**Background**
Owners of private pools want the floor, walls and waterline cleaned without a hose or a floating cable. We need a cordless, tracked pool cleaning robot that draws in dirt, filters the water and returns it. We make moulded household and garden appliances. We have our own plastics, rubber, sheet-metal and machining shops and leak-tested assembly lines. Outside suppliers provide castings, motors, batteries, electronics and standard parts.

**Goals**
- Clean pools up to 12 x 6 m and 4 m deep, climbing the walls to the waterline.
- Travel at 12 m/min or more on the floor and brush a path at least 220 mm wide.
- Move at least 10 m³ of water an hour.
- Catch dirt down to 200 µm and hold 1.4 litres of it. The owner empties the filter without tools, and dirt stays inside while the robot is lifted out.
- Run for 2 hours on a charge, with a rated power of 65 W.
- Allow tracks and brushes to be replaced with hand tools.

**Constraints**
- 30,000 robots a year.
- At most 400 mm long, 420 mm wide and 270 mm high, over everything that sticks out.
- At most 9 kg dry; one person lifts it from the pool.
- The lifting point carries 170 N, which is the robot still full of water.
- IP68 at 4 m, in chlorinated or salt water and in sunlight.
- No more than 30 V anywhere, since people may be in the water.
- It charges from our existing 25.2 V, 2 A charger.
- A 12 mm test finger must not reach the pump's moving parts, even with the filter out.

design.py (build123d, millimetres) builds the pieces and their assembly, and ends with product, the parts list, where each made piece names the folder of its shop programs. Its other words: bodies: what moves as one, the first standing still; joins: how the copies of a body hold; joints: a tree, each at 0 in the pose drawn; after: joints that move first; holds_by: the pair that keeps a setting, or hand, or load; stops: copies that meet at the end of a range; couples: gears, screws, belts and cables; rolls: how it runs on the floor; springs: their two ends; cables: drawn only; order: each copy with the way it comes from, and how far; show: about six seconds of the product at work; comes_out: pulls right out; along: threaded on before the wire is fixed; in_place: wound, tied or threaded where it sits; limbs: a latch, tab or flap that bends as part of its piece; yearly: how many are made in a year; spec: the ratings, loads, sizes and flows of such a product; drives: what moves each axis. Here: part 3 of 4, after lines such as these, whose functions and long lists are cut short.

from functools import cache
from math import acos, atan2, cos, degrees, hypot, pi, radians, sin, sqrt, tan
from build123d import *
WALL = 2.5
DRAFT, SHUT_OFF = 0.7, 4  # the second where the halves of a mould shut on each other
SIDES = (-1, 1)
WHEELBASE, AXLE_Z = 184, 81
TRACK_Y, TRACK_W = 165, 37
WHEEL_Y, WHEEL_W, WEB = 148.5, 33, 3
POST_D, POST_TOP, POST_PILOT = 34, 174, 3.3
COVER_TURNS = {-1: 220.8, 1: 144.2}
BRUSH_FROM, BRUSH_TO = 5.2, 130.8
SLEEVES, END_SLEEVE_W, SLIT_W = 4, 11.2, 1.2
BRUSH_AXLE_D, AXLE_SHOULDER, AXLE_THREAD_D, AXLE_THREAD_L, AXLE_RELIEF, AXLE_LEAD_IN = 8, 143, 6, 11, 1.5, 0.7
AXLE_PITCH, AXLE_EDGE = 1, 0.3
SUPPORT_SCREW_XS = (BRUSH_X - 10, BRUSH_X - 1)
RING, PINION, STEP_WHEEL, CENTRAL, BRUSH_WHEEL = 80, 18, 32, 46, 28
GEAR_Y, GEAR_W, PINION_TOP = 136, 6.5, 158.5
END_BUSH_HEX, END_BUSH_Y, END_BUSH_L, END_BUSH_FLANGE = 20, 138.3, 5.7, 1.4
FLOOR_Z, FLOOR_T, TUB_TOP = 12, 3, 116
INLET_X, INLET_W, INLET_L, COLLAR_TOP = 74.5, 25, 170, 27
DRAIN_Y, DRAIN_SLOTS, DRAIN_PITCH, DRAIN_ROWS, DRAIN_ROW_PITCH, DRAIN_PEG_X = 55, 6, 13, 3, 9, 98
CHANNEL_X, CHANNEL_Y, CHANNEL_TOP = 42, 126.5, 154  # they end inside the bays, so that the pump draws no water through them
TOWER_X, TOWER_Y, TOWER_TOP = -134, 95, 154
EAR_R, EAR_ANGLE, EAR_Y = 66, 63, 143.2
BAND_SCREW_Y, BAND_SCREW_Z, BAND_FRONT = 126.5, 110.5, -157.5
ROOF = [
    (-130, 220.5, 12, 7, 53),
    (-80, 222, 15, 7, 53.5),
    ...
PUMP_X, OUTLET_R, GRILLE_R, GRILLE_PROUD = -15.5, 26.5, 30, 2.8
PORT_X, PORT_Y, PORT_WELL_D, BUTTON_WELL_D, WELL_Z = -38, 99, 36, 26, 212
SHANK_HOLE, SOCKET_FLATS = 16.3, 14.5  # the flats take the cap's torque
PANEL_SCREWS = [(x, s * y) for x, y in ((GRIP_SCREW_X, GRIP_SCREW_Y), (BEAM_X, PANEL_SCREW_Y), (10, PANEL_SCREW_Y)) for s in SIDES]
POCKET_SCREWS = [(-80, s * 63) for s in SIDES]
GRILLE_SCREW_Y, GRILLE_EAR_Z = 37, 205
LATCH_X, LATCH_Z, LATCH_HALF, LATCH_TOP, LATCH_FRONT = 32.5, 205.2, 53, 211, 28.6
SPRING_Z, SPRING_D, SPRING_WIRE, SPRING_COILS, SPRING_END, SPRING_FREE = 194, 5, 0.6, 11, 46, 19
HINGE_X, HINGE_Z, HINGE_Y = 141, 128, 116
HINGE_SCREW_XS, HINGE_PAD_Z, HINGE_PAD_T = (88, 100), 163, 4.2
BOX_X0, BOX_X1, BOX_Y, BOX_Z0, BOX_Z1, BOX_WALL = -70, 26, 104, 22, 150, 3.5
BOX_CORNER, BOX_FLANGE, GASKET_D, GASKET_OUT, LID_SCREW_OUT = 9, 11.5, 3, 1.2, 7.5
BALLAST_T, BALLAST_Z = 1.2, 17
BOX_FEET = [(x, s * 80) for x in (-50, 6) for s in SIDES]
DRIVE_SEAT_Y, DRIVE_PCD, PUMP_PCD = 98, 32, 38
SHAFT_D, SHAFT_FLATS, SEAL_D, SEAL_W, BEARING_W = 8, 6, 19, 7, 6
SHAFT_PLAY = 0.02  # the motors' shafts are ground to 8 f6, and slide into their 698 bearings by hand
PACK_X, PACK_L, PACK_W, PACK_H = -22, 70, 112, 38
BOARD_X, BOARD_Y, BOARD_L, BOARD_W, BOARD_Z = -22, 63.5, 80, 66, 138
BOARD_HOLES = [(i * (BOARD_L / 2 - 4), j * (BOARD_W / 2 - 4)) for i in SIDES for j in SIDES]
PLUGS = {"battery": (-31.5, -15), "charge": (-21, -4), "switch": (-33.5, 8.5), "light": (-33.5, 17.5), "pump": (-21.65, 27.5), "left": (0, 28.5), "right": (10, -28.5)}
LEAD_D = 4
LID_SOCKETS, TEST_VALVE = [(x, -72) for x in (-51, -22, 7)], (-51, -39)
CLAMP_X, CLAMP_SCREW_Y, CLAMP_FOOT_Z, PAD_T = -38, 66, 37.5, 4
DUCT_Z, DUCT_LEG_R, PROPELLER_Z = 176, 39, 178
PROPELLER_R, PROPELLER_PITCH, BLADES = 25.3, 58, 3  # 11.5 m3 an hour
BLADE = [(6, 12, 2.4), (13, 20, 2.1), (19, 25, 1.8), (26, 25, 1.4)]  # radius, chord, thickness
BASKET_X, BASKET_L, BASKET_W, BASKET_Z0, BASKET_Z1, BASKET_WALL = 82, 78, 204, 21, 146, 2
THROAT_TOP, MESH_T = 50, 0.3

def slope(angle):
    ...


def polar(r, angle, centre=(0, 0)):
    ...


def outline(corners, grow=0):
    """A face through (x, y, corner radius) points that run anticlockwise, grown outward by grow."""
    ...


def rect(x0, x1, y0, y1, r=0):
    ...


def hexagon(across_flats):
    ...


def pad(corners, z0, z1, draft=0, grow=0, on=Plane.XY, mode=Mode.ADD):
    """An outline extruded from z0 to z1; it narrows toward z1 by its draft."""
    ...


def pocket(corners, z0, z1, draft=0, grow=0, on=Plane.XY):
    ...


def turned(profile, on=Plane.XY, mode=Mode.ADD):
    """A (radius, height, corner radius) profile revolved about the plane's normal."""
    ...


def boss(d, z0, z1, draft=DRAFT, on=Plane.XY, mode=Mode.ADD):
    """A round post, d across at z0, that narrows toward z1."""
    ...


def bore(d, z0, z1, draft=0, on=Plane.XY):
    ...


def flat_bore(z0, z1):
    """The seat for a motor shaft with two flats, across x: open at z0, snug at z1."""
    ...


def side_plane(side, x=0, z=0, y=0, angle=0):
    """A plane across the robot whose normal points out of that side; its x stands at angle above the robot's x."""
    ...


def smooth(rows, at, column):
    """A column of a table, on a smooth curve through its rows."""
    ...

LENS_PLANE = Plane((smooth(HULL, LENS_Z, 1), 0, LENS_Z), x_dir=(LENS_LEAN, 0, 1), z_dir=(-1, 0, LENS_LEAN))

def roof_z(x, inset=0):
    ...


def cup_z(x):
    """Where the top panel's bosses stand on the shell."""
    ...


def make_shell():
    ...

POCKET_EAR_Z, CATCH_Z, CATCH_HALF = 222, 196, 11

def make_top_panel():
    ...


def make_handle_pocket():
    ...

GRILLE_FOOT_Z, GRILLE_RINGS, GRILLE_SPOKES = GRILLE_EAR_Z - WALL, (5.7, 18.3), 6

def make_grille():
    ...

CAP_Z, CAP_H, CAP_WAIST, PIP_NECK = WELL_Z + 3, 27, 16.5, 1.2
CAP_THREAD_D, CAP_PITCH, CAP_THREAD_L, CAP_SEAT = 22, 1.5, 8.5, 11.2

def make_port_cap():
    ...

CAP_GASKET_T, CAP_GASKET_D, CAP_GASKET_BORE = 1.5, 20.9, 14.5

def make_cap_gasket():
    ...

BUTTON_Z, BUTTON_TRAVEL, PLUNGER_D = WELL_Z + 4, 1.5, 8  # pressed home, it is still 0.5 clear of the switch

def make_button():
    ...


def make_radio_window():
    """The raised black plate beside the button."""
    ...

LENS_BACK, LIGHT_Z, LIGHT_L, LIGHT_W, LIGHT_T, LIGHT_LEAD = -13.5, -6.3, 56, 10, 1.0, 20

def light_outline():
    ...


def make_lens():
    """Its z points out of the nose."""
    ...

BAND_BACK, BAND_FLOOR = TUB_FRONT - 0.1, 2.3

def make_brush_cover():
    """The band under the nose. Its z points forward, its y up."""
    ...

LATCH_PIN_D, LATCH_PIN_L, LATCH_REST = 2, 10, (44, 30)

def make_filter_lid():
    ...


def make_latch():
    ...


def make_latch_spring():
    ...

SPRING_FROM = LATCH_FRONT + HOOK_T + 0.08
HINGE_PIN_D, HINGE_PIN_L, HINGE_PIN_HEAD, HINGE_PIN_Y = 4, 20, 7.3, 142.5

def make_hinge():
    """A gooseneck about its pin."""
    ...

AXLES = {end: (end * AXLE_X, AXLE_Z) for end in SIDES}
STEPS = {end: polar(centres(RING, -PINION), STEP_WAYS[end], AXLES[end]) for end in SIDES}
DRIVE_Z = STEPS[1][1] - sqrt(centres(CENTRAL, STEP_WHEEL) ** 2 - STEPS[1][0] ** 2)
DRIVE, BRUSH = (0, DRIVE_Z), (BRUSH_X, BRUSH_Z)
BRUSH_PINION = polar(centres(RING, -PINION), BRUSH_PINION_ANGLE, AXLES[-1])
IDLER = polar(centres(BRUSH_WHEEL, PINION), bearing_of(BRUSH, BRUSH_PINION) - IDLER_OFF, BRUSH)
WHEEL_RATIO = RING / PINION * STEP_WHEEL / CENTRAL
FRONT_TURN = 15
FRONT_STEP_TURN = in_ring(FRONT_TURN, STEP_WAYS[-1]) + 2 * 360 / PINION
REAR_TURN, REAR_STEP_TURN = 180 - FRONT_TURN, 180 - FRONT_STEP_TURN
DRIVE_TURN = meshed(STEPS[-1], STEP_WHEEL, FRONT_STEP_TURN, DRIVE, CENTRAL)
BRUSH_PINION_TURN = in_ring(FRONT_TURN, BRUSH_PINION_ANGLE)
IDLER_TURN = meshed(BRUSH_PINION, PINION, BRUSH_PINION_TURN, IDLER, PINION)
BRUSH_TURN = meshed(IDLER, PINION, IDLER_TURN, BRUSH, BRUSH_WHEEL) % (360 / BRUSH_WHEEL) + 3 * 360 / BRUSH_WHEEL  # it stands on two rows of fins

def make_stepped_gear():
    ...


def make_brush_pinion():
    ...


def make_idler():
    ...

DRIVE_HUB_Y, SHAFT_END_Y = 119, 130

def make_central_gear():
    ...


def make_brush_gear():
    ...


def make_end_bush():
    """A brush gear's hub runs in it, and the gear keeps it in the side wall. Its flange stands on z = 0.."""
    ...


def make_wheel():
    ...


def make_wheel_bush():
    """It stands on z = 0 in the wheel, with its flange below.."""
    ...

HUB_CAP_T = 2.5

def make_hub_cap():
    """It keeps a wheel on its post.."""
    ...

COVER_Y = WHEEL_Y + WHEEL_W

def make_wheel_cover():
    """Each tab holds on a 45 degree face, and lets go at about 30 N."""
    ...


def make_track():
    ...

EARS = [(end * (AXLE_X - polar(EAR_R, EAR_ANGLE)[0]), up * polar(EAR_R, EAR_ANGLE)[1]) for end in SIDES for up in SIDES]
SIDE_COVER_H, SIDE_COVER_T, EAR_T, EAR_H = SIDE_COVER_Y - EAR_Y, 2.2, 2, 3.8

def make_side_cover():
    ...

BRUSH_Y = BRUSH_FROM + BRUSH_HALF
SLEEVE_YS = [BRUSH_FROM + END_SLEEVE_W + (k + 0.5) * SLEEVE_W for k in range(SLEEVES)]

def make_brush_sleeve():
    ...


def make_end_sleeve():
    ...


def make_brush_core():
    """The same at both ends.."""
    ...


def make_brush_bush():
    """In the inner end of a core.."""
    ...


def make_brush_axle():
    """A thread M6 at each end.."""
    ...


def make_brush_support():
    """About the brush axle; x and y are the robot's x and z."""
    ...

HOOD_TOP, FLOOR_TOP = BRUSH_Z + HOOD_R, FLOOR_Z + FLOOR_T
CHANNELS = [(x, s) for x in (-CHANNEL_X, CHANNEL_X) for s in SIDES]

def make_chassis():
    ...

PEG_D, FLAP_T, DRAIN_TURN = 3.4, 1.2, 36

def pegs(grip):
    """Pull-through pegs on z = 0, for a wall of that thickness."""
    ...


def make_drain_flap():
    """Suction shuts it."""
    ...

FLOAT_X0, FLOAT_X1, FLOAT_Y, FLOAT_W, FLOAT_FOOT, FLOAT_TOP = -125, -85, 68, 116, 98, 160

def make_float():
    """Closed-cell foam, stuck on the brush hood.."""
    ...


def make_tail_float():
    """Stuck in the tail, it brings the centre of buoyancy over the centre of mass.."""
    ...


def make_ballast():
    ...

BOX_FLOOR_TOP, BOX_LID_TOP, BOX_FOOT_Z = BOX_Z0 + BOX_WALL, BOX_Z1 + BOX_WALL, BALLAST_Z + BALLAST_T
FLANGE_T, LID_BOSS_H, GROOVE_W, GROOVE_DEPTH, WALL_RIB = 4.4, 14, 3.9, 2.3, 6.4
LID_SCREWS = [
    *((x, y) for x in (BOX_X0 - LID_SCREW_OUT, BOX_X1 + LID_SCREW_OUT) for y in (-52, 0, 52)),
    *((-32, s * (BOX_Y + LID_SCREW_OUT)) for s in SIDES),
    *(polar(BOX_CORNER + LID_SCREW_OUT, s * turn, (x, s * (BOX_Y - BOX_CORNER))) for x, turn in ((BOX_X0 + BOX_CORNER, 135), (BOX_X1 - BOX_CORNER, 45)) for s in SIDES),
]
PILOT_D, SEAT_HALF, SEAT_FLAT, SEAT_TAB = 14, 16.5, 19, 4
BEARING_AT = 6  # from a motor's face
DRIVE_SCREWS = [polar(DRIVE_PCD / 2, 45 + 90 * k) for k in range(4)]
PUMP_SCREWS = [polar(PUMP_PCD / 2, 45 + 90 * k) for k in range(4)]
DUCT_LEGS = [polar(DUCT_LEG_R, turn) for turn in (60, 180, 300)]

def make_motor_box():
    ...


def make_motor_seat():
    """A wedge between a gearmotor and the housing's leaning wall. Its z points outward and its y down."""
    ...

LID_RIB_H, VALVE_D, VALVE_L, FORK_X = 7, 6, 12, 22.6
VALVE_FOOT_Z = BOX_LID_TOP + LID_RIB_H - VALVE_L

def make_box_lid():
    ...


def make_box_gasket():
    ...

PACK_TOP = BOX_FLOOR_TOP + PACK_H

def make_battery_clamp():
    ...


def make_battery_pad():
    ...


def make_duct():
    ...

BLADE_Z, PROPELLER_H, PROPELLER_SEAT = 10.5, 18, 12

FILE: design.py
def blade_body(under, over, wider=0, draft=0):
    """A blade along +x, between two heights off its twisted middle; None stands for its own face."""
    sections = []
    for r, chord, thick in BLADE:
        rise = PROPELLER_PITCH / (2 * pi * r)
        half, face = chord / 2 / hypot(1, rise) + wider, thick / 2 * hypot(1, rise)
        low, high = -face if under is None else under, face if over is None else over
        corners = [(side * (half + abs(z) * slope(draft)), z) for side, z in ((-1, low), (1, low), (1, high), (-1, high))]
        outward = (r == BLADE[-1][0]) - (r == BLADE[0][0])
        sections.append(Wire.make_polygon([(r + outward * abs(z) * slope(draft), y, BLADE_Z - rise * y + z) for y, z in corners]))
    return Solid.make_loft(sections)


def make_propeller():
    """Turning anticlockwise, as seen from above, it lifts the water and its drag tightens its screw."""
    with BuildPart() as propeller:
        with PolarLocations(0, BLADES):
            add(blade_body(None, None))
        boss(2 * PROPELLER_R, 0, PROPELLER_H, 0, mode=Mode.INTERSECT)
        turned([(0, 0), (7.05, 0), (7.2, BLADE_Z), (7.1, PROPELLER_H, 1.5), (0, PROPELLER_H)])
        flat_bore(0, PROPELLER_SEAT)
        turned([(0, 0), (SHAFT_D / 2 + 0.6, 0), (SHAFT_D / 2 - 1.2, 1.8), (0, 1.8)], mode=Mode.SUBTRACT)
        bore(7.6, PROPELLER_H, PROPELLER_SEAT + WALL, 1)
        bore(3.3, PROPELLER_SEAT, PROPELLER_H)
    return propeller.solid()


BOARD_T = 1.6


def make_main_board():
    with BuildPart() as board:
        pad(rect(-BOARD_L / 2, BOARD_L / 2, -BOARD_W / 2, BOARD_W / 2, 3), 0, BOARD_T)
        with Locations(*BOARD_HOLES):
            Hole(1.6)
    return board.solid()


def make_light_board():
    with BuildPart() as board:
        pad(light_outline(), 0, LIGHT_T)
    return board.solid()


# ---------------------------------------------------------------- filter basket, about its middle in plan

BASKET_PLAN = rect(-BASKET_L / 2, BASKET_L / 2, -BASKET_W / 2, BASKET_W / 2, 8)
BASKET_DRAFT, BASKET_RIM, BASKET_LID_T = 1, 3, 2.2
MESH_H, MESH_Z, LONG_MESH, END_MESH, MESH_LAP = 112, 84, 182, 54, 3
THROAT_X = INLET_X - BASKET_X
FLAP_X, THROAT_PEGS = THROAT_X - INLET_W / 2 + 0.7, [k * 38 for k in range(-2, 3)]
LID_MESH = (BASKET_L - 12, BASKET_W - 12)


def basket_wall(turn):
    """The inner face of the wall that looks toward turn; its z points outward and its y up."""
    half = (BASKET_W if turn % 180 else BASKET_L) / 2 - BASKET_WALL - (BASKET_Z1 - MESH_Z) * slope(BASKET_DRAFT)
    return Plane((*polar(half, turn), MESH_Z), x_dir=(*polar(1, turn + 90), 0), z_dir=(*polar(1, turn), -slope(BASKET_DRAFT)))


def mesh_outline(wide, high):
    return rect(-wide / 2, wide / 2, -high / 2, high / 2, 2)


def mesh_width(turn):
    return END_MESH if turn % 180 else LONG_MESH


def windows(wide, high, columns, rows, z0, z1, on=Plane.XY):
    """Openings in a frame, with bars of 6 between them."""
    w, h = ((size - 2 * MESH_LAP + 6) / n for size, n in ((wide, columns), (high, rows)))
    spots = [((i - (columns - 1) / 2) * w, (j - (rows - 1) / 2) * h) for i in range(columns) for j in range(rows)]
    add([Solid.extrude(on.offset(z0).location * outline(rect(x - w / 2 + 3, x + w / 2 - 3, y - h / 2 + 3, y + h / 2 - 3, 3)), on.z_dir * (z1 - z0)) for x, y in spots], mode=Mode.SUBTRACT)


def throat_outline():
    return rect(THROAT_X - INLET_W / 2, THROAT_X + INLET_W / 2, -INLET_L / 2, INLET_L / 2, 3)

def make_basket():
    with BuildPart() as basket:
        pad(BASKET_PLAN, BASKET_Z1, BASKET_Z0, BASKET_DRAFT)
        pad(BASKET_PLAN, BASKET_Z1, BASKET_Z1 - WALL, grow=BASKET_RIM)
        pocket(BASKET_PLAN, BASKET_Z1, BASKET_Z0 + BASKET_WALL, BASKET_DRAFT, grow=-BASKET_WALL)
        pad(throat_outline(), BASKET_Z0, THROAT_TOP, 1, grow=WALL + 0.4 + BASKET_WALL)
        pocket(throat_outline(), BASKET_Z0, THROAT_TOP - BASKET_WALL, 1, grow=WALL + 0.4)
        pocket(throat_outline(), BASKET_Z0, BASKET_Z0 + 1.5, 35, grow=WALL + 1.4)
        pocket(rect(FLAP_X + 3.9, THROAT_X + INLET_W / 2, 2 - INLET_L / 2, INLET_L / 2 - 2, 3), THROAT_TOP - BASKET_WALL, THROAT_TOP)
        with Locations(*[(FLAP_X, y) for y in THROAT_PEGS]):
            bore(PEG_D, THROAT_TOP - BASKET_WALL, THROAT_TOP)
        for turn in range(0, 360, 90):
            wide = mesh_width(turn)
            pocket(mesh_outline(wide, MESH_H), -0.5, MESH_T, on=basket_wall(turn))
            windows(wide, MESH_H, 1 if turn % 180 else 4, 2, 0, BASKET_WALL + 1, basket_wall(turn))
    return basket.solid()


HOOK_W, ARM_T, ARM_TOP, ARM_NECK, BARB, BARB_Z = 24, 2, 24, 7, 1.4, -WALL - 0.2
ARM_Y, BARB_GAP = BASKET_W / 2 + BASKET_RIM + 0.3, 3
THUMB_Y, THUMB_Z = ARM_Y + 7, BARB_Z - 9
GRIP_H = round(roof_z(BASKET_X + 1.1, smooth(ROOF, BASKET_X, 3) + WALL) - BASKET_Z1 - 0.1, 1)  # the shut filter lid keeps the basket on its seat by the grip
RIB_END = [(BASKET_W / 2, BASKET_LID_T), (BASKET_W / 2 + 1, ARM_TOP - ARM_NECK)]
GRIP_WINDOW = rect(-42, 42, BASKET_LID_T + 3, GRIP_H - 8, 5)


def make_basket_lid():
    """It lies on z = 0. The grip's rib carries a long hook at each end; a fingertip under its tab frees it at about 8 N."""
    end, tip = BASKET_W / 2, ARM_Y - 0.3 - BARB
    rib = [(end, 1), *RIB_END, (ARM_Y + 1, ARM_TOP - ARM_NECK), (ARM_Y + 1, ARM_TOP), (62, ARM_TOP, 10), (48, GRIP_H, 6)]
    arm = [(ARM_Y, BARB_Z), (ARM_Y, BARB_Z - 3.2), (THUMB_Y - 1.6, THUMB_Z), (THUMB_Y, THUMB_Z), (THUMB_Y, THUMB_Z + 1), (ARM_Y + ARM_T + 0.55, BARB_Z - 2.4), (ARM_Y + ARM_T + 0.25, ARM_TOP), (ARM_Y + 0.27, ARM_TOP)]
    barb = [(tip, BARB_Z), (tip, BARB_Z - 0.6), (ARM_Y, BARB_Z - 3.2), (ARM_Y + 1, BARB_Z - 3.2), (ARM_Y + 1, BARB_Z)]
    with BuildPart() as hook:
        pad(arm, -HOOK_W / 2, HOOK_W / 2, on=Plane.YZ)
        for side in SIDES:
            pad(barb, side * BARB_GAP, side * HOOK_W / 2, on=Plane.YZ)
        pad(rect(-HOOK_W / 2, HOOK_W / 2, 0, 2 * ARM_Y), THUMB_Z, ARM_TOP, 0.55, mode=Mode.INTERSECT)
    with BuildPart() as lid:
        pad(rect(-BASKET_L / 2 - BASKET_RIM, BASKET_L / 2 + BASKET_RIM, -end, end, 9), 0, BASKET_LID_T)
        with BuildPart():
            pad(BASKET_PLAN, 0, -3, 3, grow=-BASKET_WALL - 0.3)
            pocket(BASKET_PLAN, 0, -3, grow=-BASKET_WALL - 1.9)
        pocket(mesh_outline(*LID_MESH), 0, MESH_T)
        windows(*LID_MESH, 2, 4, 0, BASKET_LID_T)
        with BuildPart():
            pad(rect(-1.5, 1.5, -ARM_Y - 2, ARM_Y + 2), 1, GRIP_H, DRAFT)
            pad(rib + [(-c[0], *c[1:]) for c in reversed(rib)], -3, 3, on=Plane.YZ, mode=Mode.INTERSECT)
            pocket(GRIP_WINDOW, -3, 3, on=Plane.YZ)
        with PolarLocations(0, 2):
            add(hook.part)
    return lid.solid()


def mesh(wide, high):
    """Woven nylon, 180 microns."""
    with BuildPart() as cloth:
        pad(mesh_outline(wide, high), 0, MESH_T)
    return cloth.solid()


def make_side_mesh():
    return mesh(LONG_MESH, MESH_H)


def make_end_mesh():
    return mesh(END_MESH, MESH_H)


def make_lid_mesh():
    return mesh(*LID_MESH)


FLAP_L = INLET_W + 3.5


def make_inlet_flap():
    """It lies on z = 0, with its pegs below; the inflow lifts it."""
    with BuildPart() as flap:
        pad(rect(-3.8, FLAP_L, -INLET_L / 2 - 3, INLET_L / 2 + 3, 3), 0, FLAP_T)
        for y in THROAT_PEGS:
            with Locations(Location((0, y), (180, 0, 0))):
                pegs(BASKET_WALL)
    return flap.solid()




def pan_screw(d, length, head, high, point):
    with BuildPart() as screw:
        turned([(0, -length), (d * (0.1 if point else 0.38), -length), (d / 2, d * (0.8 if point else 0.12) - length), (d / 2, 0), (head / 2, 0), (head / 2, high * 0.55), (head * 0.33, high), (0, high)])
        with PolarLocations(0, 2, angular_range=180):
            pocket(rect(-head * 0.26, head * 0.26, -d * 0.11, d * 0.11), high * 0.35, high)
    return screw.solid()


def tapping_screw(d, length):
    return pan_screw(d, length, d * 1.9, d * 0.83, True)


def ring(bore_d, d, high):
    with BuildPart() as part:
        turned(rect(bore_d / 2, d / 2, 0, high))
    return part.solid()


def nut(d, across_flats, high, collar=0):
    with BuildPart() as part:
        pad(hexagon(across_flats), 0, high)
        if collar:
            boss(across_flats - 0.6, high, high + collar, 20)
        bore(d, 0, high + collar)
    return part.solid()


def dowel(d, length):
    with BuildPart() as pin:
        boss(d, 0, length, 0)
        chamfer(pin.edges().filter_by(GeomType.CIRCLE), d / 10)
    return pin.solid()


def headed_pin():
    r, head = HINGE_PIN_D / 2, HINGE_PIN_HEAD / 2
    with BuildPart() as pin:
        turned([(0, -HINGE_PIN_L), (r - 0.3, -HINGE_PIN_L), (r, 1.2 - HINGE_PIN_L), (r, 0), (head, 0), (head, 2.5, 2.4), (0, 2.5)])
    return pin.solid()


def lip_seal():
    r, outer = (SHAFT_D - SHAFT_PLAY) / 2, SEAL_D / 2 + 0.15
    with BuildPart() as seal:
        turned([(r, 0), (outer, 0), (outer, SEAL_W), (outer - 1.4, SEAL_W), (outer - 1.4, 1.8), (r + 2, 1.8), (r + 2, SEAL_W - 1), (r + 0.8, SEAL_W - 1), (r, SEAL_W - 2), (r + 0.6, 2), (r, 1)])
    return seal.solid()


GEARMOTOR_L, PUMP_MOTOR_L, PUMP_MOTOR_D, FACE_THREAD_L = 68, 72, 52, 7


def motor_case(steps, screws, d):
    """Its face is z = 0 and its shaft points up."""
    with BuildPart() as case:
        for across, z0, z1 in [(PILOT_D, 0, 3), *steps]:
            boss(across, z0, z1, 0)
        bore(SHAFT_D + 0.1, -18, 3)
        with Locations(*screws):
            bore(d, -FACE_THREAD_L, 0)
    return case.solid()


def motor_shaft(length, flat):
    """Its flats run out on 30 degree ramps, which lift the seal's lips onto the round."""
    cut = [(SHAFT_FLATS / 2, length), (SHAFT_FLATS / 2, length - flat), (SHAFT_FLATS / 2 + 2, length - flat - 2 / slope(30)), (SHAFT_FLATS / 2 + 2, length)]
    with BuildPart() as shaft:
        boss(SHAFT_D - SHAFT_PLAY, -17.9, length, 0)
        chamfer(shaft.edges().group_by(Axis.Z)[-1], 0.5)
        with PolarLocations(0, 2):
            pocket(cut, -SHAFT_D, SHAFT_D, on=Plane.XZ)
        bore(3, length - 8, length)
    return shaft.solid()


LID_SOCKET_L, PLUG_FOOT, PLUG_SEAT, PLUG_TOP = 10, 4.5, 11, 21


def lid_socket():
    """It mates with an M8 plug to IEC 61076-2-104."""
    with BuildPart() as socket:
        boss(12, -LID_SOCKET_L, 0, 0)
        pad(hexagon(15), 0, 3.5)
        boss(8, 0, PLUG_SEAT, 0)
    return socket.solid()


def lead_plug():
    with BuildPart() as plug:
        turned([(4, PLUG_FOOT), (5.5, PLUG_FOOT), (5.5, PLUG_SEAT + 2), (4.5, PLUG_SEAT + 2), (3.2, PLUG_TOP), (0, PLUG_TOP), (0, PLUG_SEAT), (4, PLUG_SEAT)])
    return plug.solid()


SOCKET_TOP = CAP_Z + CAP_SEAT - CAP_GASKET_T * 0.8 - WELL_Z
SHANK_L, SOCKET_THREAD_TOP = 16, 10
SOCKET_FLANGE = CAP_Z - WELL_Z  # the cap seats on it with its gasket squeezed by a fifth


def charging_socket():
    with BuildPart() as socket:
        turned([(0, -SHANK_L - 6), (6.5, -SHANK_L - 6), (6.5, -SHANK_L), (8, -SHANK_L), (8, 0), (14, 0), (14, SOCKET_FLANGE), (CAP_THREAD_D / 2, SOCKET_FLANGE), (CAP_THREAD_D / 2, SOCKET_THREAD_TOP), (9.8, SOCKET_THREAD_TOP), (9.8, SOCKET_TOP), (7, SOCKET_TOP), (7, 3), (0, 3)])
        with PolarLocations(0, 2):
            pocket(rect(SOCKET_FLATS / 2, 9, -9, 9), -SHANK_L, 0)
        pad(rect(5.5, 7.5, -1, 1), 3, SOCKET_TOP - 1)
        with GridLocations(1, 6, 1, 2):
            boss(2, 3, SOCKET_TOP - 2, 0)
    return socket.solid()


def switch_body():
    with BuildPart() as body:
        turned([(0, -SHANK_L - 6), (6.5, -SHANK_L - 6), (6.5, -SHANK_L), (8, -SHANK_L), (8, 0), (12, 0), (12, 2), (PLUNGER_D / 2 + 0.05, 2), (PLUNGER_D / 2 + 0.05, -8), (0, -8)])
    return body.solid()


def switch_plunger():
    with BuildPart() as plunger:
        boss(PLUNGER_D, BUTTON_TRAVEL - 8, BUTTON_Z + 2 - WELL_Z, 0)
    return plunger.solid()


def test_valve():
    with BuildPart() as valve:
        turned([(0, -VALVE_L), (VALVE_D / 2, -VALVE_L), (VALVE_D / 2, 0), (4, 0), (4, 12, 1), (0, 12)])
        pad(hexagon(10), 0, 4)
    return valve.solid()


def battery_pack():
    with BuildPart() as pack:
        pad(rect(-PACK_W / 2, PACK_W / 2, 0, PACK_H, 9), -PACK_L / 2, PACK_L / 2, on=Plane.YZ)
    return pack.solid()


def potting():
    with BuildPart() as resin:
        pad(light_outline(), LENS_BACK, LIGHT_Z - LIGHT_T, DRAFT, grow=0.28)
        with Locations((LIGHT_LEAD, 0)):
            bore(LEAD_D + 0.1, LENS_BACK, LIGHT_Z - LIGHT_T)
    return resin.solid()


# ---------------------------------------------------------------- assembly


def out(side, at, y, turn=0):
    """On one side of the robot, with z pointing outward."""
    return side_plane(side, *at, y, turn).location


def down(x, y, z):
    """Upside down: for a screw that is driven from below."""
    return Location((x, y, z), (180, 0, 0))


CORNERS = [(side, end) for side in SIDES for end in SIDES]
WHEEL_TURNS, STEP_TURNS = {-1: FRONT_TURN, 1: REAR_TURN}, {-1: FRONT_STEP_TURN, 1: REAR_STEP_TURN}
SHAFT_PLACES = [*(out(s, DRIVE, DRIVE_SEAT_Y) for s in SIDES), Location((PUMP_X, 0, BOX_Z1))]
GEAR_POST_TOPS = [out(s, at, top + 0.2) for s in SIDES for at, top in ((STEPS[-1], PINION_TOP), (STEPS[1], PINION_TOP), (BRUSH_PINION, PINION_TOP), (IDLER, GEAR_Y + GEAR_W))]
WASHER_T = 0.8

if __name__ == "__main__":
    small, large, wheel_screw = tapping_screw(2.9, 9.5), tapping_screw(3.5, 13), tapping_screw(4.2, 16)
    wheel, wheel_bush, wheel_cover, hub_cap, track = make_wheel(), make_wheel_bush(), make_wheel_cover(), make_hub_cap(), make_track()
    central, stepped, pinion, idler, brush_gear = make_central_gear(), make_stepped_gear(), make_brush_pinion(), make_idler(), make_brush_gear()
    side_cover, sleeve, core, brush_bush, hinge = make_side_cover(), make_brush_sleeve(), make_brush_core(), make_brush_bush(), make_hinge()
    drain_flap, foam, side_mesh, end_mesh = make_drain_flap(), make_float(), make_side_mesh(), make_end_mesh()
    motor_seat, end_sleeve, end_bush, hinge_screw = make_motor_seat(), make_end_sleeve(), make_end_bush(), tapping_screw(2.9, 13)
    gearmotor = motor_case([(37, -24, 0), (35, -62, -24), (32, -GEARMOTOR_L, -62)], DRIVE_SCREWS, 3)
    pump_motor = motor_case([(PUMP_MOTOR_D, -PUMP_MOTOR_L, 0)], PUMP_SCREWS, 4)
    drive_shaft = motor_shaft(SHAFT_END_Y - DRIVE_SEAT_Y, SHAFT_END_Y - DRIVE_HUB_Y + 0.5)
    pump_shaft = motor_shaft(PROPELLER_Z + PROPELLER_SEAT - BOX_Z1, PROPELLER_SEAT + 0.5)
    inner_ring, outer_ring, seal = ring(SHAFT_D, 11.5, BEARING_W), ring(11.5, SEAL_D, BEARING_W), lip_seal()
    drive_screw, pump_screw, shaft_screw = pan_screw(3, 10, 5.6, 2.4, False), pan_screw(4, 8, 8, 3.1, False), pan_screw(3, 8, 5.6, 2.4, False)
    socket, plug, socket_nut, panel_nut, axle_nut = lid_socket(), lead_plug(), nut(12, 18, 6), nut(16, 24, 8), nut(6, 10, 5.2, 1.8)
    gear_washer, axle_washer, hinge_pin, latch_pin = ring(3.7, 11, WASHER_T), ring(6.4, 12, 1.6), headed_pin(), dowel(LATCH_PIN_D, LATCH_PIN_L)
    in_basket, on_lens = Location((BASKET_X, 0, 0)), LENS_PLANE.location
    assembly = Compound(children=[
        Location() * make_chassis(),  # Chassis-1
        Location() * make_shell(),  # Shell-1
        Location() * make_top_panel(),  # Top panel-1
        Location() * make_handle_pocket(),  # Handle pocket-1
        Location() * make_grille(),  # Outlet grille-1
        Location() * make_radio_window(),  # Radio window-1
        Location((PORT_X, -PORT_Y, CAP_Z)) * make_port_cap(),  # Port cap-1
        Location((PORT_X, -PORT_Y, CAP_Z + CAP_SEAT - CAP_GASKET_T)) * make_cap_gasket(),  # Cap gasket-1
        Location((PORT_X, -PORT_Y, WELL_Z)) * charging_socket(),  # Charging socket-1
        Location((PORT_X, PORT_Y, BUTTON_Z)) * make_button(),  # Power button-1
        Location((PORT_X, PORT_Y, WELL_Z)) * switch_body(),  # Power switch-1
        Location((PORT_X, PORT_Y, WELL_Z)) * switch_plunger(),  # Switch plunger-1
        *[down(PORT_X, s * PORT_Y, WELL_Z - WALL) * panel_nut for s in SIDES],  # Panel nut
        on_lens * make_lens(),  # Nose lens-1
        on_lens * Location((0, 0, LIGHT_Z - LIGHT_T)) * make_light_board(),  # Light board-1
        on_lens * potting(),  # Potting-1
        Plane((BAND_BACK, 0, BAND_SCREW_Z), x_dir=(0, -1, 0), z_dir=(-1, 0, 0)).location * make_brush_cover(),  # Brush cover-1
        *[Location((BAND_BACK - BAND_FLOOR, s * BAND_SCREW_Y, BAND_SCREW_Z), (0, -90, 0)) * small for s in SIDES],  # Brush cover screw
        *[down(x, s * CHANNEL_Y, CHANNEL_TOP - FLOOR_T) * large for x, s in CHANNELS],  # Shell screw
        *[down(TOWER_X, s * TOWER_Y, TOWER_TOP - FLOOR_T) * large for s in SIDES],  # Shell screw
        *[down(x, y, cup_z(x) - 2) * small for x, y in PANEL_SCREWS],  # Panel screw
        *[down(x, y, POCKET_EAR_Z - WALL) * small for x, y in POCKET_SCREWS],  # Panel screw
        *[down(PUMP_X, s * GRILLE_SCREW_Y, GRILLE_FOOT_Z) * small for s in SIDES],  # Panel screw
        Location() * make_filter_lid(),  # Filter lid-1
        Location() * make_latch(),  # Lid latch-1
        Location((SPRING_FROM, 0, SPRING_Z), (0, 90, 0)) * make_latch_spring(),  # Latch spring-1
        *[out(s, (LATCH_X, LATCH_Z), LATCH_HALF - 0.3 - LATCH_PIN_L) * latch_pin for s in SIDES],  # Latch pin
        *[out(-1, (HINGE_X, HINGE_Z), -s * HINGE_Y) * hinge for s in SIDES],  # Lid hinge
        *[down(x, s * HINGE_Y, HINGE_PAD_Z - HINGE_PAD_T) * hinge_screw for s in SIDES for x in HINGE_SCREW_XS],  # Hinge screw
        *[out(s, (HINGE_X, HINGE_Z), HINGE_PIN_Y) * hinge_pin for s in SIDES],  # Hinge pin
        *[out(s, (0, AXLE_Z), TRACK_Y, 90 + 90 * s) * track for s in SIDES],  # Track
        *[out(s, AXLES[e], WHEEL_Y, WHEEL_TURNS[e]) * wheel for s, e in CORNERS],  # Wheel
        *[out(s, AXLES[e], WHEEL_Y) * wheel_bush for s, e in CORNERS],  # Wheel bush
        *[out(s, AXLES[e], COVER_Y, COVER_TURNS[e]) * wheel_cover for s, e in CORNERS],  # Wheel cover
        *[out(s, AXLES[e], POST_TOP) * hub_cap for s, e in CORNERS],  # Hub cap
        *[out(s, AXLES[e], POST_TOP + HUB_CAP_T) * wheel_screw for s, e in CORNERS],  # Wheel screw
        *[out(s, (0, AXLE_Z), EAR_Y) * side_cover for s in SIDES],  # Side cover
        *[out(s, (x, AXLE_Z + z), EAR_Y + EAR_T) * small for s in SIDES for x, z in EARS],  # Side cover screw
        *[out(s, DRIVE, GEAR_Y, DRIVE_TURN) * central for s in SIDES],  # Central gear
        *[out(s, STEPS[e], GEAR_Y, STEP_TURNS[e]) * stepped for s, e in CORNERS],  # Stepped gear
        *[out(s, BRUSH_PINION, GEAR_Y, BRUSH_PINION_TURN) * pinion for s in SIDES],  # Brush pinion
        *[out(s, IDLER, GEAR_Y, IDLER_TURN) * idler for s in SIDES],  # Idler gear
        *[out(s, BRUSH, GEAR_Y, BRUSH_TURN) * brush_gear for s in SIDES],  # Brush gear
        *[top * gear_washer for top in GEAR_POST_TOPS],  # Gear washer
        *[top * Location((0, 0, WASHER_T)) * small for top in GEAR_POST_TOPS],  # Gear screw
        *[out(s, BRUSH, y, BRUSH_TURN) * sleeve for s in SIDES for y in SLEEVE_YS],  # Brush sleeve
        *[out(s, BRUSH, BRUSH_FROM + END_SLEEVE_W / 2, BRUSH_TURN) * end_sleeve for s in SIDES],  # End sleeve
        *[out(s, BRUSH, BRUSH_Y, BRUSH_TURN) * core for s in SIDES],  # Brush core
        *[out(s, BRUSH, BRUSH_FROM, BRUSH_TURN) * brush_bush for s in SIDES],  # Brush bush
        *[out(s, BRUSH, END_BUSH_Y) * end_bush for s in SIDES],  # End bush
        out(-1, BRUSH, 0) * make_brush_axle(),  # Brush axle-1
        out(-1, BRUSH, 0) * make_brush_support(),  # Brush support-1
        *[Location((x, 0, HOOD_TOP + FLOOR_T)) * small for x in SUPPORT_SCREW_XS],  # Support screw
        *[out(s, BRUSH, AXLE_SHOULDER) * axle_washer for s in SIDES],  # Axle washer
        *[out(s, BRUSH, AXLE_SHOULDER + 1.6) * axle_nut for s in SIDES],  # Axle nut
        *[Location((DRAIN_PEG_X, s * DRAIN_Y, FLOOR_Z)) * drain_flap for s in SIDES],  # Drain flap
        *[Location((0, s * FLOAT_Y, 0)) * foam for s in SIDES],  # Float
        Location() * make_tail_float(),  # Tail float-1
        Location((0, 0, BALLAST_Z)) * make_ballast(),  # Ballast plate-1
        Location() * make_motor_box(),  # Motor housing-1
        Location() * make_box_lid(),  # Housing lid-1
        Location((0, 0, BOX_Z1 - GROOVE_DEPTH + GASKET_D / 2)) * make_box_gasket(),  # Housing gasket-1
        *[down(x, y, FLOOR_Z) * large for x, y in BOX_FEET],  # Foot screw
        *[Location((x, y, BOX_LID_TOP)) * large for x, y in LID_SCREWS],  # Housing screw
        *[out(s, DRIVE, DRIVE_SEAT_Y, 90 - 90 * s) * motor_seat for s in SIDES],  # Motor seat
        *[place * gearmotor for place in SHAFT_PLACES[:2]],  # Gearmotor
        *[out(s, DRIVE, DRIVE_SEAT_Y, DRIVE_TURN) * drive_shaft for s in SIDES],  # Gearmotor shaft
        SHAFT_PLACES[2] * pump_motor,  # Pump motor-1
        SHAFT_PLACES[2] * pump_shaft,  # Pump rotor-1
        *[place * Location((0, 0, BEARING_AT)) * inner_ring for place in SHAFT_PLACES],  # Bearing inner ring
        *[place * Location((0, 0, BEARING_AT)) * outer_ring for place in SHAFT_PLACES],  # Bearing outer ring
        *[place * Location((0, 0, BEARING_AT + BEARING_W + 0.2)) * seal for place in SHAFT_PLACES],  # Shaft seal
        *[place * Location((x, y, BEARING_AT)) * drive_screw for place in SHAFT_PLACES[:2] for x, y in DRIVE_SCREWS],  # Gearmotor screw
        *[SHAFT_PLACES[2] * Location((x, y, BOX_WALL)) * pump_screw for x, y in PUMP_SCREWS],  # Pump screw
        *[out(s, DRIVE, SHAFT_END_Y + WALL) * shaft_screw for s in SIDES],  # Shaft screw
        Location((PUMP_X, 0, PROPELLER_Z + PROPELLER_SEAT + WALL)) * shaft_screw,  # Shaft screw-3
        Location((PUMP_X, 0, PROPELLER_Z)) * make_propeller(),  # Pump impeller-1
        Location((PUMP_X, 0, DUCT_Z)) * make_duct(),  # Pump duct-1
        *[Location((PUMP_X + x, y, DUCT_Z + WALL)) * small for x, y in DUCT_LEGS],  # Duct screw
        Location((PACK_X, 0, BOX_FLOOR_TOP)) * battery_pack(),  # Battery pack-1
        Location((CLAMP_X, 0, PACK_TOP)) * make_battery_pad(),  # Battery pad-1
        Location((CLAMP_X, 0, 0)) * make_battery_clamp(),  # Battery clamp-1
        *[Location((CLAMP_X, s * CLAMP_SCREW_Y, CLAMP_FOOT_Z + WALL)) * large for s in SIDES],  # Clamp screw
        down(BOARD_X, BOARD_Y, BOARD_Z) * make_main_board(),  # Main board-1
        *[down(BOARD_X + x, BOARD_Y + y, BOARD_Z - BOARD_T) * small for x, y in BOARD_HOLES],  # Board screw
        *[Location((x, y, BOX_LID_TOP)) * socket for x, y in LID_SOCKETS],  # Lid socket
        *[down(x, y, BOX_Z1) * socket_nut for x, y in LID_SOCKETS],  # Socket nut
        *[Location((x, y, BOX_LID_TOP)) * plug for x, y in LID_SOCKETS],  # Lead plug
        Location((*TEST_VALVE, BOX_LID_TOP + LID_RIB_H)) * test_valve(),  # Test valve-1
        in_basket * make_basket(),  # Filter basket-1
        in_basket * Location((0, 0, BASKET_Z1)) * make_basket_lid(),  # Basket lid-1
        *[in_basket * basket_wall(turn).location * side_mesh for turn in (0, 180)],  # Side filter mesh
        *[in_basket * basket_wall(turn).location * end_mesh for turn in (90, 270)],  # End filter mesh
        in_basket * Location((0, 0, BASKET_Z1)) * make_lid_mesh(),  # Lid filter mesh-1
        in_basket * Location((FLAP_X, 0, THROAT_TOP)) * make_inlet_flap(),  # Inlet flap-1
    ])


# ---------------------------------------------------------------- the product


def copies(name, first, last=None):
    """Name-1 to Name-first, or Name-first to Name-last."""
    return [f"{name}-{k}" for k in (range(first, last + 1) if last else range(1, first + 1))]


def made(material, finish, *names, **more):
    return {name: {"folder": name.lower().replace(" ", "_"), "material": material, "finish": finish, **more} for name in names}


def bought(what, *names, **more):
    return {name: {"bought": what, **more} for name in names}


def thread(male, d, pitch, z0, z1, at=(0, 0)):
    return {"male": male, "d": d, "pitch": pitch, "from": [*at, z0], "to": [*at, z1]}


def put(names, way, travel):
    return {"put": [names] if isinstance(names, str) else names, "from": way, "travel": travel}


def y_hinge(name, moves, at, y, on="chassis", **more):
    """Turning forward is positive."""
    return {"name": name, "type": "hinge", "on": on, "moves": moves, "at": [at[0], y, at[1]], "axis": [0, -1, 0], **more}


UP, DOWN = [0, 0, 1], [0, 0, -1]
BLACK, GLOSS, BLUE, STEEL = "#2b2b2d plastic", "#17191c plastic", "#12b2e2 plastic", "stainless steel"
GEARMOTOR = "geared DC motor 37 mm, 24 V 8 W, planetary 50:1, 110 rpm 0.5 N m, with Hall encoder, suppression capacitors and double-D stainless shaft"
PUMP_MOTOR = "brushless DC motor 52 mm, 24 V 57 W, 3600 rpm 0.15 N m, with double-D stainless shaft"
PACK_VOLTS, MOTOR_VOLTS, GEARMOTOR_RPM, PUMP_RPM = 22.2, 24, 110, 2640  # the pump's driver holds its speed down to 18 V
DEGREES_PER_RPM = 6 * PACK_VOLTS / MOTOR_VOLTS  # a second, on the pack
SWITCH = "momentary push switch M16, IP68, with return spring, knurled plunger and potted lead"
LID_OPEN, LATCH_OPEN, FLAP_OPEN, FLAP_ROOT = 90, 23, 60, 3.5
SHAFT_LENGTHS = {"Gearmotor shaft": SHAFT_END_Y - DRIVE_SEAT_Y, "Pump rotor": PROPELLER_Z + PROPELLER_SEAT - BOX_Z1}

bodies = {
    "chassis": ["Chassis-1"],
    "pump rotor": ["Pump rotor-1", "Pump impeller-1", "Shaft screw-3", "Bearing inner ring-3"],
    "lid": ["Filter lid-1", *copies("Lid hinge", 2), *copies("Hinge screw", 4), "Latch spring-1"],
    "latch": ["Lid latch-1", *copies("Latch pin", 2)],
    "basket": ["Filter basket-1", "Basket lid-1", *copies("Side filter mesh", 2), *copies("End filter mesh", 2), "Lid filter mesh-1", "Inlet flap-1"],
    "button": ["Power button-1", "Switch plunger-1"],
    "cap": ["Port cap-1", "Cap gasket-1"],
}
joints, couples, drives, joins, bearing_steps, motor_steps, brush_steps, side_steps = [], [], [], [], [], [], [], []

# Each gearmotor drives its track, but the train is listed from the front wheel on, since that is the controller's axis
for n, (side, hand) in enumerate(zip(SIDES, ("left", "right")), 1):
    front, rear, way = 2 * n - 1, 2 * n, [0, side, 0]
    sleeves = [f"End sleeve-{n}", *copies("Brush sleeve", SLEEVES * (n - 1) + 1, SLEEVES * n)]
    turning = {
        "track": (AXLES[-1], TRACK_Y, [f"Wheel-{front}", f"Wheel bush-{front}", f"Wheel cover-{front}"]),
        "rear wheel": (AXLES[1], TRACK_Y, [f"Wheel-{rear}", f"Wheel bush-{rear}", f"Wheel cover-{rear}"]),
        "front step": (STEPS[-1], GEAR_Y + 10, [f"Stepped gear-{front}"]),
        "rear step": (STEPS[1], GEAR_Y + 10, [f"Stepped gear-{rear}"]),
        "motor shaft": (DRIVE, DRIVE_SEAT_Y + 9, [f"Gearmotor shaft-{n}", f"Central gear-{n}", f"Shaft screw-{n}", f"Bearing inner ring-{n}"]),
        "brush pinion": (BRUSH_PINION, GEAR_Y + 10, [f"Brush pinion-{n}"]),
        "idler": (IDLER, GEAR_Y + 3, [f"Idler gear-{n}"]),
        "brush": (BRUSH, BRUSH_Y, [f"Brush core-{n}", *sleeves, f"Brush bush-{n}", f"Brush gear-{n}"]),
    }
    for name, (at, y, parts) in turning.items():
        body = f"{hand} {'front wheel' if name == 'track' else name}"
        bodies[body] = parts
        joints.append(y_hinge(f"{hand} {name}", body, at, side * y))
    for follows, drive, ratio, pair in [
        ("front step", "track", RING / PINION, [f"Stepped gear-{front}", f"Wheel-{front}"]),
        ("motor shaft", "front step", -STEP_WHEEL / CENTRAL, [f"Central gear-{n}", f"Stepped gear-{front}"]),
        ("rear step", "motor shaft", -CENTRAL / STEP_WHEEL, [f"Stepped gear-{rear}", f"Central gear-{n}"]),
        ("brush pinion", "track", RING / PINION, [f"Brush pinion-{n}", f"Wheel-{front}"]),
        ("idler", "brush pinion", -1, [f"Idler gear-{n}", f"Brush pinion-{n}"]),
        ("brush", "idler", -PINION / BRUSH_WHEEL, [f"Brush gear-{n}", f"Idler gear-{n}"]),
    ]:
        couples.append({"follows": f"{hand} {follows}", "drive": f"{hand} {drive}", "ratio": ratio, "between": pair})
    couples.append({"follows": f"{hand} rear wheel", "drive": f"{hand} track", "ratio": 1, "between": [f"Wheel-{rear}", f"Wheel-{front}"], "belt": f"Track-{n}"})
    drives.append({"joint": f"{hand} track", "by": [f"Gearmotor-{n}", f"Gearmotor shaft-{n}"], "rated": 1.3, "peak": 3.5, "speed": round(GEARMOTOR_RPM * DEGREES_PER_RPM / WHEEL_RATIO)})
    # The sleeves are stretched over keys, and each bush is trapped by its flange. The pins' grooves and knurls are not drawn
    joins += [
        *([sleeve, f"Brush core-{n}", "press"] for sleeve in sleeves),
        [f"Brush bush-{n}", f"Brush core-{n}", "press"], [f"End bush-{n}", "Chassis-1", "press"],
        [f"Hinge pin-{n}", "Chassis-1", "press"], [f"Latch pin-{n}", "Lid latch-1", "press"],
        [f"Drain flap-{n}", "Chassis-1", "snap"], [f"Float-{n}", "Chassis-1", "glue"],
        [f"Side filter mesh-{n}", "Filter basket-1", "overmould"], [f"End filter mesh-{n}", "Filter basket-1", "overmould"],
    ]
    # The bearing is pressed by its outer ring into the empty housing, on an anvil inside the wall.
    # The motor's shaft slides through it, and the seal follows, wet, over a fitting sleeve
    bearing_steps.append(put([f"Bearing outer ring-{n}", f"Bearing inner ring-{n}"], way, 30))
    motor_steps += [
        {"put": [f"Motor seat-{n}"], "path": [[0, -side * 8, 0], [0, 0, 90]]},
        {"put": [f"Gearmotor-{n}", f"Gearmotor shaft-{n}"], "path": [[0, -side * 34, 0], [0, 0, 90]]},
        put(copies("Gearmotor screw", 4 * n - 3, 4 * n), way, 25),
        put(f"Shaft seal-{n}", way, 25),
    ]
    brush_steps += [
        {"group": f"{hand} brush", "steps": [{"put": [f"Brush core-{n}"]}, *(put(sleeve, way, 130) for sleeve in sleeves), put(f"Brush bush-{n}", [0, -side, 0], 20)]},
        put(f"End bush-{n}", way, 20), put(f"@{hand} brush", DOWN, 110), put(f"Brush gear-{n}", way, 45),
    ]
    side_steps += [
        put(f"Axle washer-{n}", way, 20), put(f"Axle nut-{n}", way, 20),
        put(f"Idler gear-{n}", way, 20), put(f"Brush pinion-{n}", way, 40), put(f"Central gear-{n}", way, 45), put(f"Shaft screw-{n}", way, 30),
        put(copies("Stepped gear", front, rear), way, 40),
        put(copies("Gear washer", 4 * n - 3, 4 * n), way, 20), put(copies("Gear screw", 4 * n - 3, 4 * n), way, 25),
        put(f"Side cover-{n}", way, 45), put(copies("Side cover screw", 4 * n - 3, 4 * n), way, 50),
    ]
    for k in (front, rear):
        joins += [[f"Wheel bush-{k}", f"Wheel-{k}", "press"], [f"Wheel cover-{k}", f"Wheel-{k}", "snap"]]
        side_steps += [{"group": f"wheel {k}", "steps": [{"put": [f"Wheel-{k}"]}, put(f"Wheel bush-{k}", [0, -side, 0], 30)]}, put(f"@wheel {k}", way, 45)]
    side_steps += [
        put(copies("Hub cap", front, rear), way, 20), put(copies("Wheel screw", front, rear), way, 25),
        {"put": [f"Track-{n}"], "in_place": "wound"},  # an endless loop, stretched over the wheels' ribs
        put(copies("Wheel cover", front, rear), way, 20),
    ]
for n, seat in enumerate(("Motor housing-1", "Motor housing-1", "Housing lid-1"), 1):
    joins += [[f"Bearing outer ring-{n}", seat, "press"], [f"Shaft seal-{n}", seat, "press"]]
# Once a motor is screwed fast, a drop of wicking retaining compound sets its shaft in the inner ring; so nothing is pressed against a motor
joins += [[f"Bearing inner ring-{n}", shaft, "glue"] for n, shaft in enumerate(("Gearmotor shaft-1", "Gearmotor shaft-2", "Pump rotor-1"), 1)]


def lead(d, finish, *corners):
    """A cable along straight runs, bent round each corner at a little over three diameters."""
    points = [Vector(c) for c in corners]
    ways = [(b - a).normalized() for a, b in zip(points, points[1:])]
    through = [(points[0], ways[0])]
    for corner, come, go in zip(points[1:], ways, ways[1:]):
        run = 3.3 * d * slope(come.get_angle(go) / 2)
        through += [(corner - come * run, come), (corner + go * run, go)]
    through.append((points[-1], ways[-1]))
    return {"d": d, "finish": finish, "through": [["chassis", *([round(v, 3) for v in vector] for vector in pair)] for pair in through]}


def to_plug(name, z, dy=0):
    """The last run of a lead: from the height z up into its plug."""
    x, y = BOARD_X + PLUGS[name][0], BOARD_Y - PLUGS[name][1] + dy
    return (x, y, z), (x, y, BOARD_Z - BOARD_T)


def to_socket(k, z):
    """The last run of an outside lead: from the height z down to its plug on the housing's lid."""
    return (*LID_SOCKETS[k], z), (*LID_SOCKETS[k], BOX_LID_TOP + PLUG_TOP)


def from_socket(k, z):
    return (*LID_SOCKETS[k], BOX_LID_TOP - LID_SOCKET_L), (*LID_SOCKETS[k], z)


LIGHT_PAD = LENS_PLANE.from_local_coords((LIGHT_LEAD, 0, LIGHT_Z - LIGHT_T))
PANEL_LEAD_Z, FORK_Z, ENCODER_Y = WELL_Z - SHANK_L - 6, BOX_LID_TOP + LID_RIB_H + LEAD_D / 2 + 0.3, DRIVE_SEAT_Y - GEARMOTOR_L + 3
# Each lead is 120 longer than drawn, so that it can be plugged with the housing's lid or the shell lifted.
# The slack of the outer three lies on the housing's lid, outside the duct's guard
CABLES = [
    *(lead(2, finish, (PACK_X + dx, PACK_W / 2, PACK_TOP - 12), (PACK_X + dx, to_plug("battery", 0, dy)[0][1], PACK_TOP - 12), *to_plug("battery", 108, dy)) for finish, dx, dy in (("red rubber", 12, 3.96), ("black rubber", 8, 0), ("white rubber", 4, -3.96))),
    lead(3, "black rubber", (0, -ENCODER_Y, DRIVE_Z + 16), (0, -ENCODER_Y, 112), (17, -18, 116), (17, 18, 116), *to_plug("left", 116)),
    lead(3, "black rubber", (0, ENCODER_Y, DRIVE_Z + 16), (0, ENCODER_Y, 112), (0, 45, 112), *to_plug("right", 116)),
    lead(LEAD_D, "black rubber", (*polar(PUMP_MOTOR_D / 2, 127.6, (PUMP_X, 0)), 88), *to_plug("pump", 88)),
    lead(LEAD_D, "black rubber", LIGHT_PAD, LIGHT_PAD - LENS_PLANE.z_dir * 18, (-88, -55, 177), *to_socket(0, 196)),
    lead(LEAD_D, "black rubber", *from_socket(0, 115), *to_plug("light", 115)),
    lead(LEAD_D, "black rubber", (PORT_X, PORT_Y, PANEL_LEAD_Z), (PORT_X, PORT_Y, 170), (FORK_X, 70, FORK_Z), (FORK_X, -38, FORK_Z), *to_socket(1, 198)),
    lead(LEAD_D, "black rubber", *from_socket(1, 109), (-52, -30, 109), *to_plug("switch", 109)),
    lead(LEAD_D, "black rubber", (PORT_X, -PORT_Y, PANEL_LEAD_Z), (PORT_X, -PORT_Y, 168), *to_socket(2, 198)),
    lead(LEAD_D, "black rubber", *from_socket(2, 121), (-50, -30, 121), (-50, 40, 121), *to_plug("charge", 115)),
]

product = {
    "name": "Cordless tracked pool cleaning robot",
    "yearly": 30000,
    "pieces": {
        **made("ASA", "#33363f plastic", "Chassis", "Brush cover", "Power button"),
        **made("ABS", "#454a55 paint", "Shell"),
        **made("ASA", GLOSS, "Top panel", "Filter lid", "Outlet grille", "Radio window"),
        **made("ASA", BLUE, "Handle pocket", "Lid latch"),
        **made("ASA", BLACK, "Wheel cover", "Side cover"),
        **made("ABS", BLACK, "Brush core", "Pump duct", "Battery clamp"),
        **made("PC-ABS", BLACK, "Motor housing", "Motor seat"),
        **made("PC-ABS", BLACK, "Housing lid", threads=[thread(False, VALVE_D, 1, BOX_LID_TOP + LID_RIB_H, VALVE_FOOT_Z, TEST_VALVE)]),
        **made("PC", "#25282c clear plastic", "Nose lens"),
        **made("acetal (POM)", BLACK, "Wheel", "Central gear", "Stepped gear", "Brush pinion", "Idler gear", "Brush gear", "Brush support", "Hub cap"),
        **made("acetal (POM)", "white plastic", "Wheel bush", "Brush bush"),
        **made("HDPE", "white plastic", "End bush"),
        **made("PP-GF30", BLACK, "Pump impeller", "Lid hinge"),
        **made("PP", "white plastic", "Filter basket", "Basket lid"),
        **made("fabric", "light grey fabric", "Side filter mesh", "End filter mesh", "Lid filter mesh"),
        **made("rubber EPDM", "black rubber", "Track"),
        **made("TPE", "#2e2f33 rubber", "Brush sleeve", "End sleeve"),
        **made("silicone", "dark grey rubber", "Housing gasket", "Cap gasket", "Inlet flap", "Drain flap"),
        **made("foam", "white foam", "Float", "Tail float", "Battery pad"),
        **made("stainless steel 316", STEEL, "Ballast plate", "Latch spring"),
        **made("stainless steel 316", STEEL, "Brush axle", threads=[thread(True, AXLE_THREAD_D, AXLE_PITCH, s * (AXLE_SHOULDER + AXLE_THREAD_L), s * (AXLE_SHOULDER + AXLE_RELIEF)) for s in SIDES]),
        **made("ASA", "#33363f plastic", "Port cap", threads=[thread(False, CAP_THREAD_D, CAP_PITCH, 0, CAP_THREAD_L)]),
        **made("FR4", "green", "Main board"),
        **made("FR4", "black", "Light board"),
        **bought(GEARMOTOR, "Gearmotor", grams=310, finish="steel", threads=[thread(False, 3, 0.5, 0, -FACE_THREAD_L, at) for at in DRIVE_SCREWS]),
        **bought(PUMP_MOTOR, "Pump motor", grams=680, finish="black paint", threads=[thread(False, 4, 0.7, 0, -FACE_THREAD_L, at) for at in PUMP_SCREWS]),
        **{name: {"bought": unit, "grams": grams, "finish": STEEL, "material": "stainless steel 316", "threads": [thread(False, 3, 0.5, length, length - 8)]} for (name, length), unit, grams in zip(SHAFT_LENGTHS.items(), (GEARMOTOR, PUMP_MOTOR), (18, 22))},
        **bought("Li-ion battery pack 6S2P 18650, 22.2 V 7 Ah, with protection board and thermistor", "Battery pack", grams=650, finish="blue plastic"),
        **bought("BEARING 698", "Bearing inner ring", "Bearing outer ring"),
        **bought("twin-lip shaft seal 8 x 19 x 7, NBR with stainless spring", "Shaft seal", material="rubber NBR", finish="black rubber", grams=3),
        **bought("charging socket M16 with two flats, 2 poles, keyed, 30 V 5 A, IP68, with potted lead", "Charging socket", material="PA6", finish=BLACK, grams=18, threads=[thread(True, 16, 1, 0, -SHANK_L), thread(True, CAP_THREAD_D, CAP_PITCH, SOCKET_THREAD_TOP, SOCKET_FLANGE)]),
        **bought(SWITCH, "Power switch", material="stainless steel 316", finish=STEEL, grams=16, threads=[thread(True, 16, 1, 0, -SHANK_L)]),
        **bought(SWITCH, "Switch plunger", material="stainless steel 316", finish=STEEL, grams=3),
        **bought("leak-test valve M6 with cap and O-ring", "Test valve", material="stainless steel 316", finish=STEEL, grams=7, threads=[thread(True, VALVE_D, 1, 0, -VALVE_L)]),
        **bought("epoxy potting resin", "Potting", material="resin", finish=GLOSS, grams=4),
        **bought("panel socket M8, keyed, 30 V 4 A, IP68, mounting thread M12 x 1.5, with O-ring and potted lead", "Lid socket", material="PA6", finish=BLACK, grams=5, threads=[thread(True, 12, 1.5, 0, -LID_SOCKET_L), thread(True, 8, 1, PLUG_SEAT, PLUG_FOOT)]),
        **bought("cable plug M8, keyed, 30 V 4 A, IP68, moulded onto its lead", "Lead plug", material="TPU", finish=BLACK, grams=4, threads=[thread(False, 8, 1, PLUG_FOOT, PLUG_SEAT)]),
        **bought("ISO4035 M12x1.5", "Socket nut"),
        **bought("ISO4035 M16x1", "Panel nut", material="stainless steel 316", finish=STEEL),
        **bought("ISO7040 M6", "Axle nut", material="stainless steel 316", finish=STEEL),
        **bought("ISO7089 M6", "Axle washer", material="stainless steel 316", finish=STEEL),
        **bought("washer DIN 9021 M3.5, A4", "Gear washer", material="stainless steel 316", finish=STEEL),
        **bought("grooved pin with round head ISO 8746 4 x 20, A4", "Hinge pin", material="stainless steel 316", finish=STEEL),
        **bought("knurled pin 2 x 10, A4", "Latch pin", material="stainless steel 316", finish=STEEL),
        **bought("TAPPING 2.9x9.5", "Brush cover screw", "Panel screw", "Side cover screw", "Gear screw", "Support screw", "Duct screw", "Board screw", material="stainless steel 316", finish=STEEL),
        **bought("TAPPING 2.9x13", "Hinge screw", material="stainless steel 316", finish=STEEL),
        **bought("TAPPING 3.5x13", "Shell screw", "Housing screw", "Clamp screw", "Foot screw", material="stainless steel 316", finish=STEEL),
        **bought("TAPPING 4.2x16", "Wheel screw", material="stainless steel 316", finish=STEEL),
        **bought("pan head screw M3x8, A4, with nylon locking patch", "Shaft screw", material="stainless steel 316", finish=STEEL, threads=[thread(True, 3, 0.5, 0, -8)]),
        **bought("sealing pan head screw M3x10, A4, with O-ring under its head and nylon locking patch", "Gearmotor screw", material="stainless steel 316", finish=STEEL, threads=[thread(True, 3, 0.5, 0, -10)]),
        **bought("sealing pan head screw M4x8, A4, with O-ring under its head and nylon locking patch", "Pump screw", material="stainless steel 316", finish=STEEL, threads=[thread(True, 4, 0.7, 0, -8)]),
    },
    "bodies": bodies,
    "joins": [
        *joins,
        ["Tail float-1", "Chassis-1", "glue"],
        ["Radio window-1", "Top panel-1", "glue"],
        ["Nose lens-1", "Shell-1", "glue"],
        ["Potting-1", "Nose lens-1", "glue"],
        ["Potting-1", "Light board-1", "glue"],
        ["Power button-1", "Switch plunger-1", "press"],
        ["Cap gasket-1", "Port cap-1", "press"],
        ["Battery pad-1", "Battery clamp-1", "glue"],
        ["Lid filter mesh-1", "Basket lid-1", "overmould"],
        ["Basket lid-1", "Filter basket-1", "snap"],
        ["Inlet flap-1", "Filter basket-1", "snap"],
    ],
    "joints": [
        *joints,
        {"name": "pump", "type": "hinge", "on": "chassis", "moves": "pump rotor", "at": [PUMP_X, 0, BOX_Z1 + 9], "axis": UP},
        y_hinge("latch", "latch", (LATCH_X, LATCH_Z), 0, on="lid", range=[0, LATCH_OPEN]),
        {**y_hinge("lid", "lid", (HINGE_X, HINGE_Z), 0, range=[0, LID_OPEN], after={"latch": LATCH_OPEN}, holds_by="hand"), "axis": [0, 1, 0]},
        {"name": "basket", "type": "slide", "on": "chassis", "moves": "basket", "at": [INLET_X, 0, BASKET_Z0], "axis": UP, "range": [0, 200], "comes_out": True, "holds_by": "hand", "after": {"latch": LATCH_OPEN, "lid": LID_OPEN}},
        {"name": "button", "type": "slide", "on": "chassis", "moves": "button", "at": [PORT_X, PORT_Y, WELL_Z], "axis": DOWN, "range": [0, BUTTON_TRAVEL], "holds_by": ["Switch plunger-1", "Power switch-1"]},
        {"name": "cap", "type": "screw", "on": "chassis", "moves": "cap", "at": [PORT_X, -PORT_Y, CAP_Z], "axis": UP, "pitch": CAP_PITCH, "range": [0, 2520], "comes_out": True},
    ],
    "stops": [
        {"joint": "lid", "at": 0, "between": ["Filter lid-1", "Shell-1"]},
        {"joint": "lid", "at": LID_OPEN, "between": ["Lid hinge-1", "Shell-1"]},
        {"joint": "latch", "at": 0, "between": ["Lid latch-1", "Filter lid-1"]},
        {"joint": "latch", "at": LATCH_OPEN, "between": ["Lid latch-1", "Filter lid-1"]},
        {"joint": "basket", "at": 0, "between": ["Filter basket-1", "Chassis-1"]},
        {"joint": "cap", "at": 0, "between": ["Port cap-1", "Charging socket-1"]},
        {"joint": "button", "at": BUTTON_TRAVEL, "between": ["Switch plunger-1", "Power switch-1"]},
    ],
    "couples": couples,
    "drives": [*drives, {"joint": "pump", "by": ["Pump motor-1", "Pump rotor-1"], "rated": 0.13, "peak": 0.2, "speed": 6 * PUMP_RPM}],  # at the driver's 2.5 A and 3.8 A
    "rolls": {"along": [-1, 0, 0], "wheels": [[joint, f"Wheel-{n}"] for n, joint in ((1, "left track"), (3, "right track"))]},
    # The inflow bends the flap open along its whole length
    "limbs": [{"name": "inlet flap", "of": "Inlet flap-1", "box": [[FLAP_ROOT, -INLET_L, -0.1], [FLAP_L + 1, INLET_L, FLAP_T + 0.1]], "at": [BASKET_X + FLAP_X + FLAP_ROOT, 0, THROAT_TOP + FLAP_T / 2], "axis": [0, -1, 0], "range": [0, FLAP_OPEN]}],
    "springs": [{"copy": "Latch spring-1", "from": ["latch", [SPRING_FROM, 0, SPRING_Z]], "to": ["lid", [SPRING_END, 0, SPRING_Z]]}],
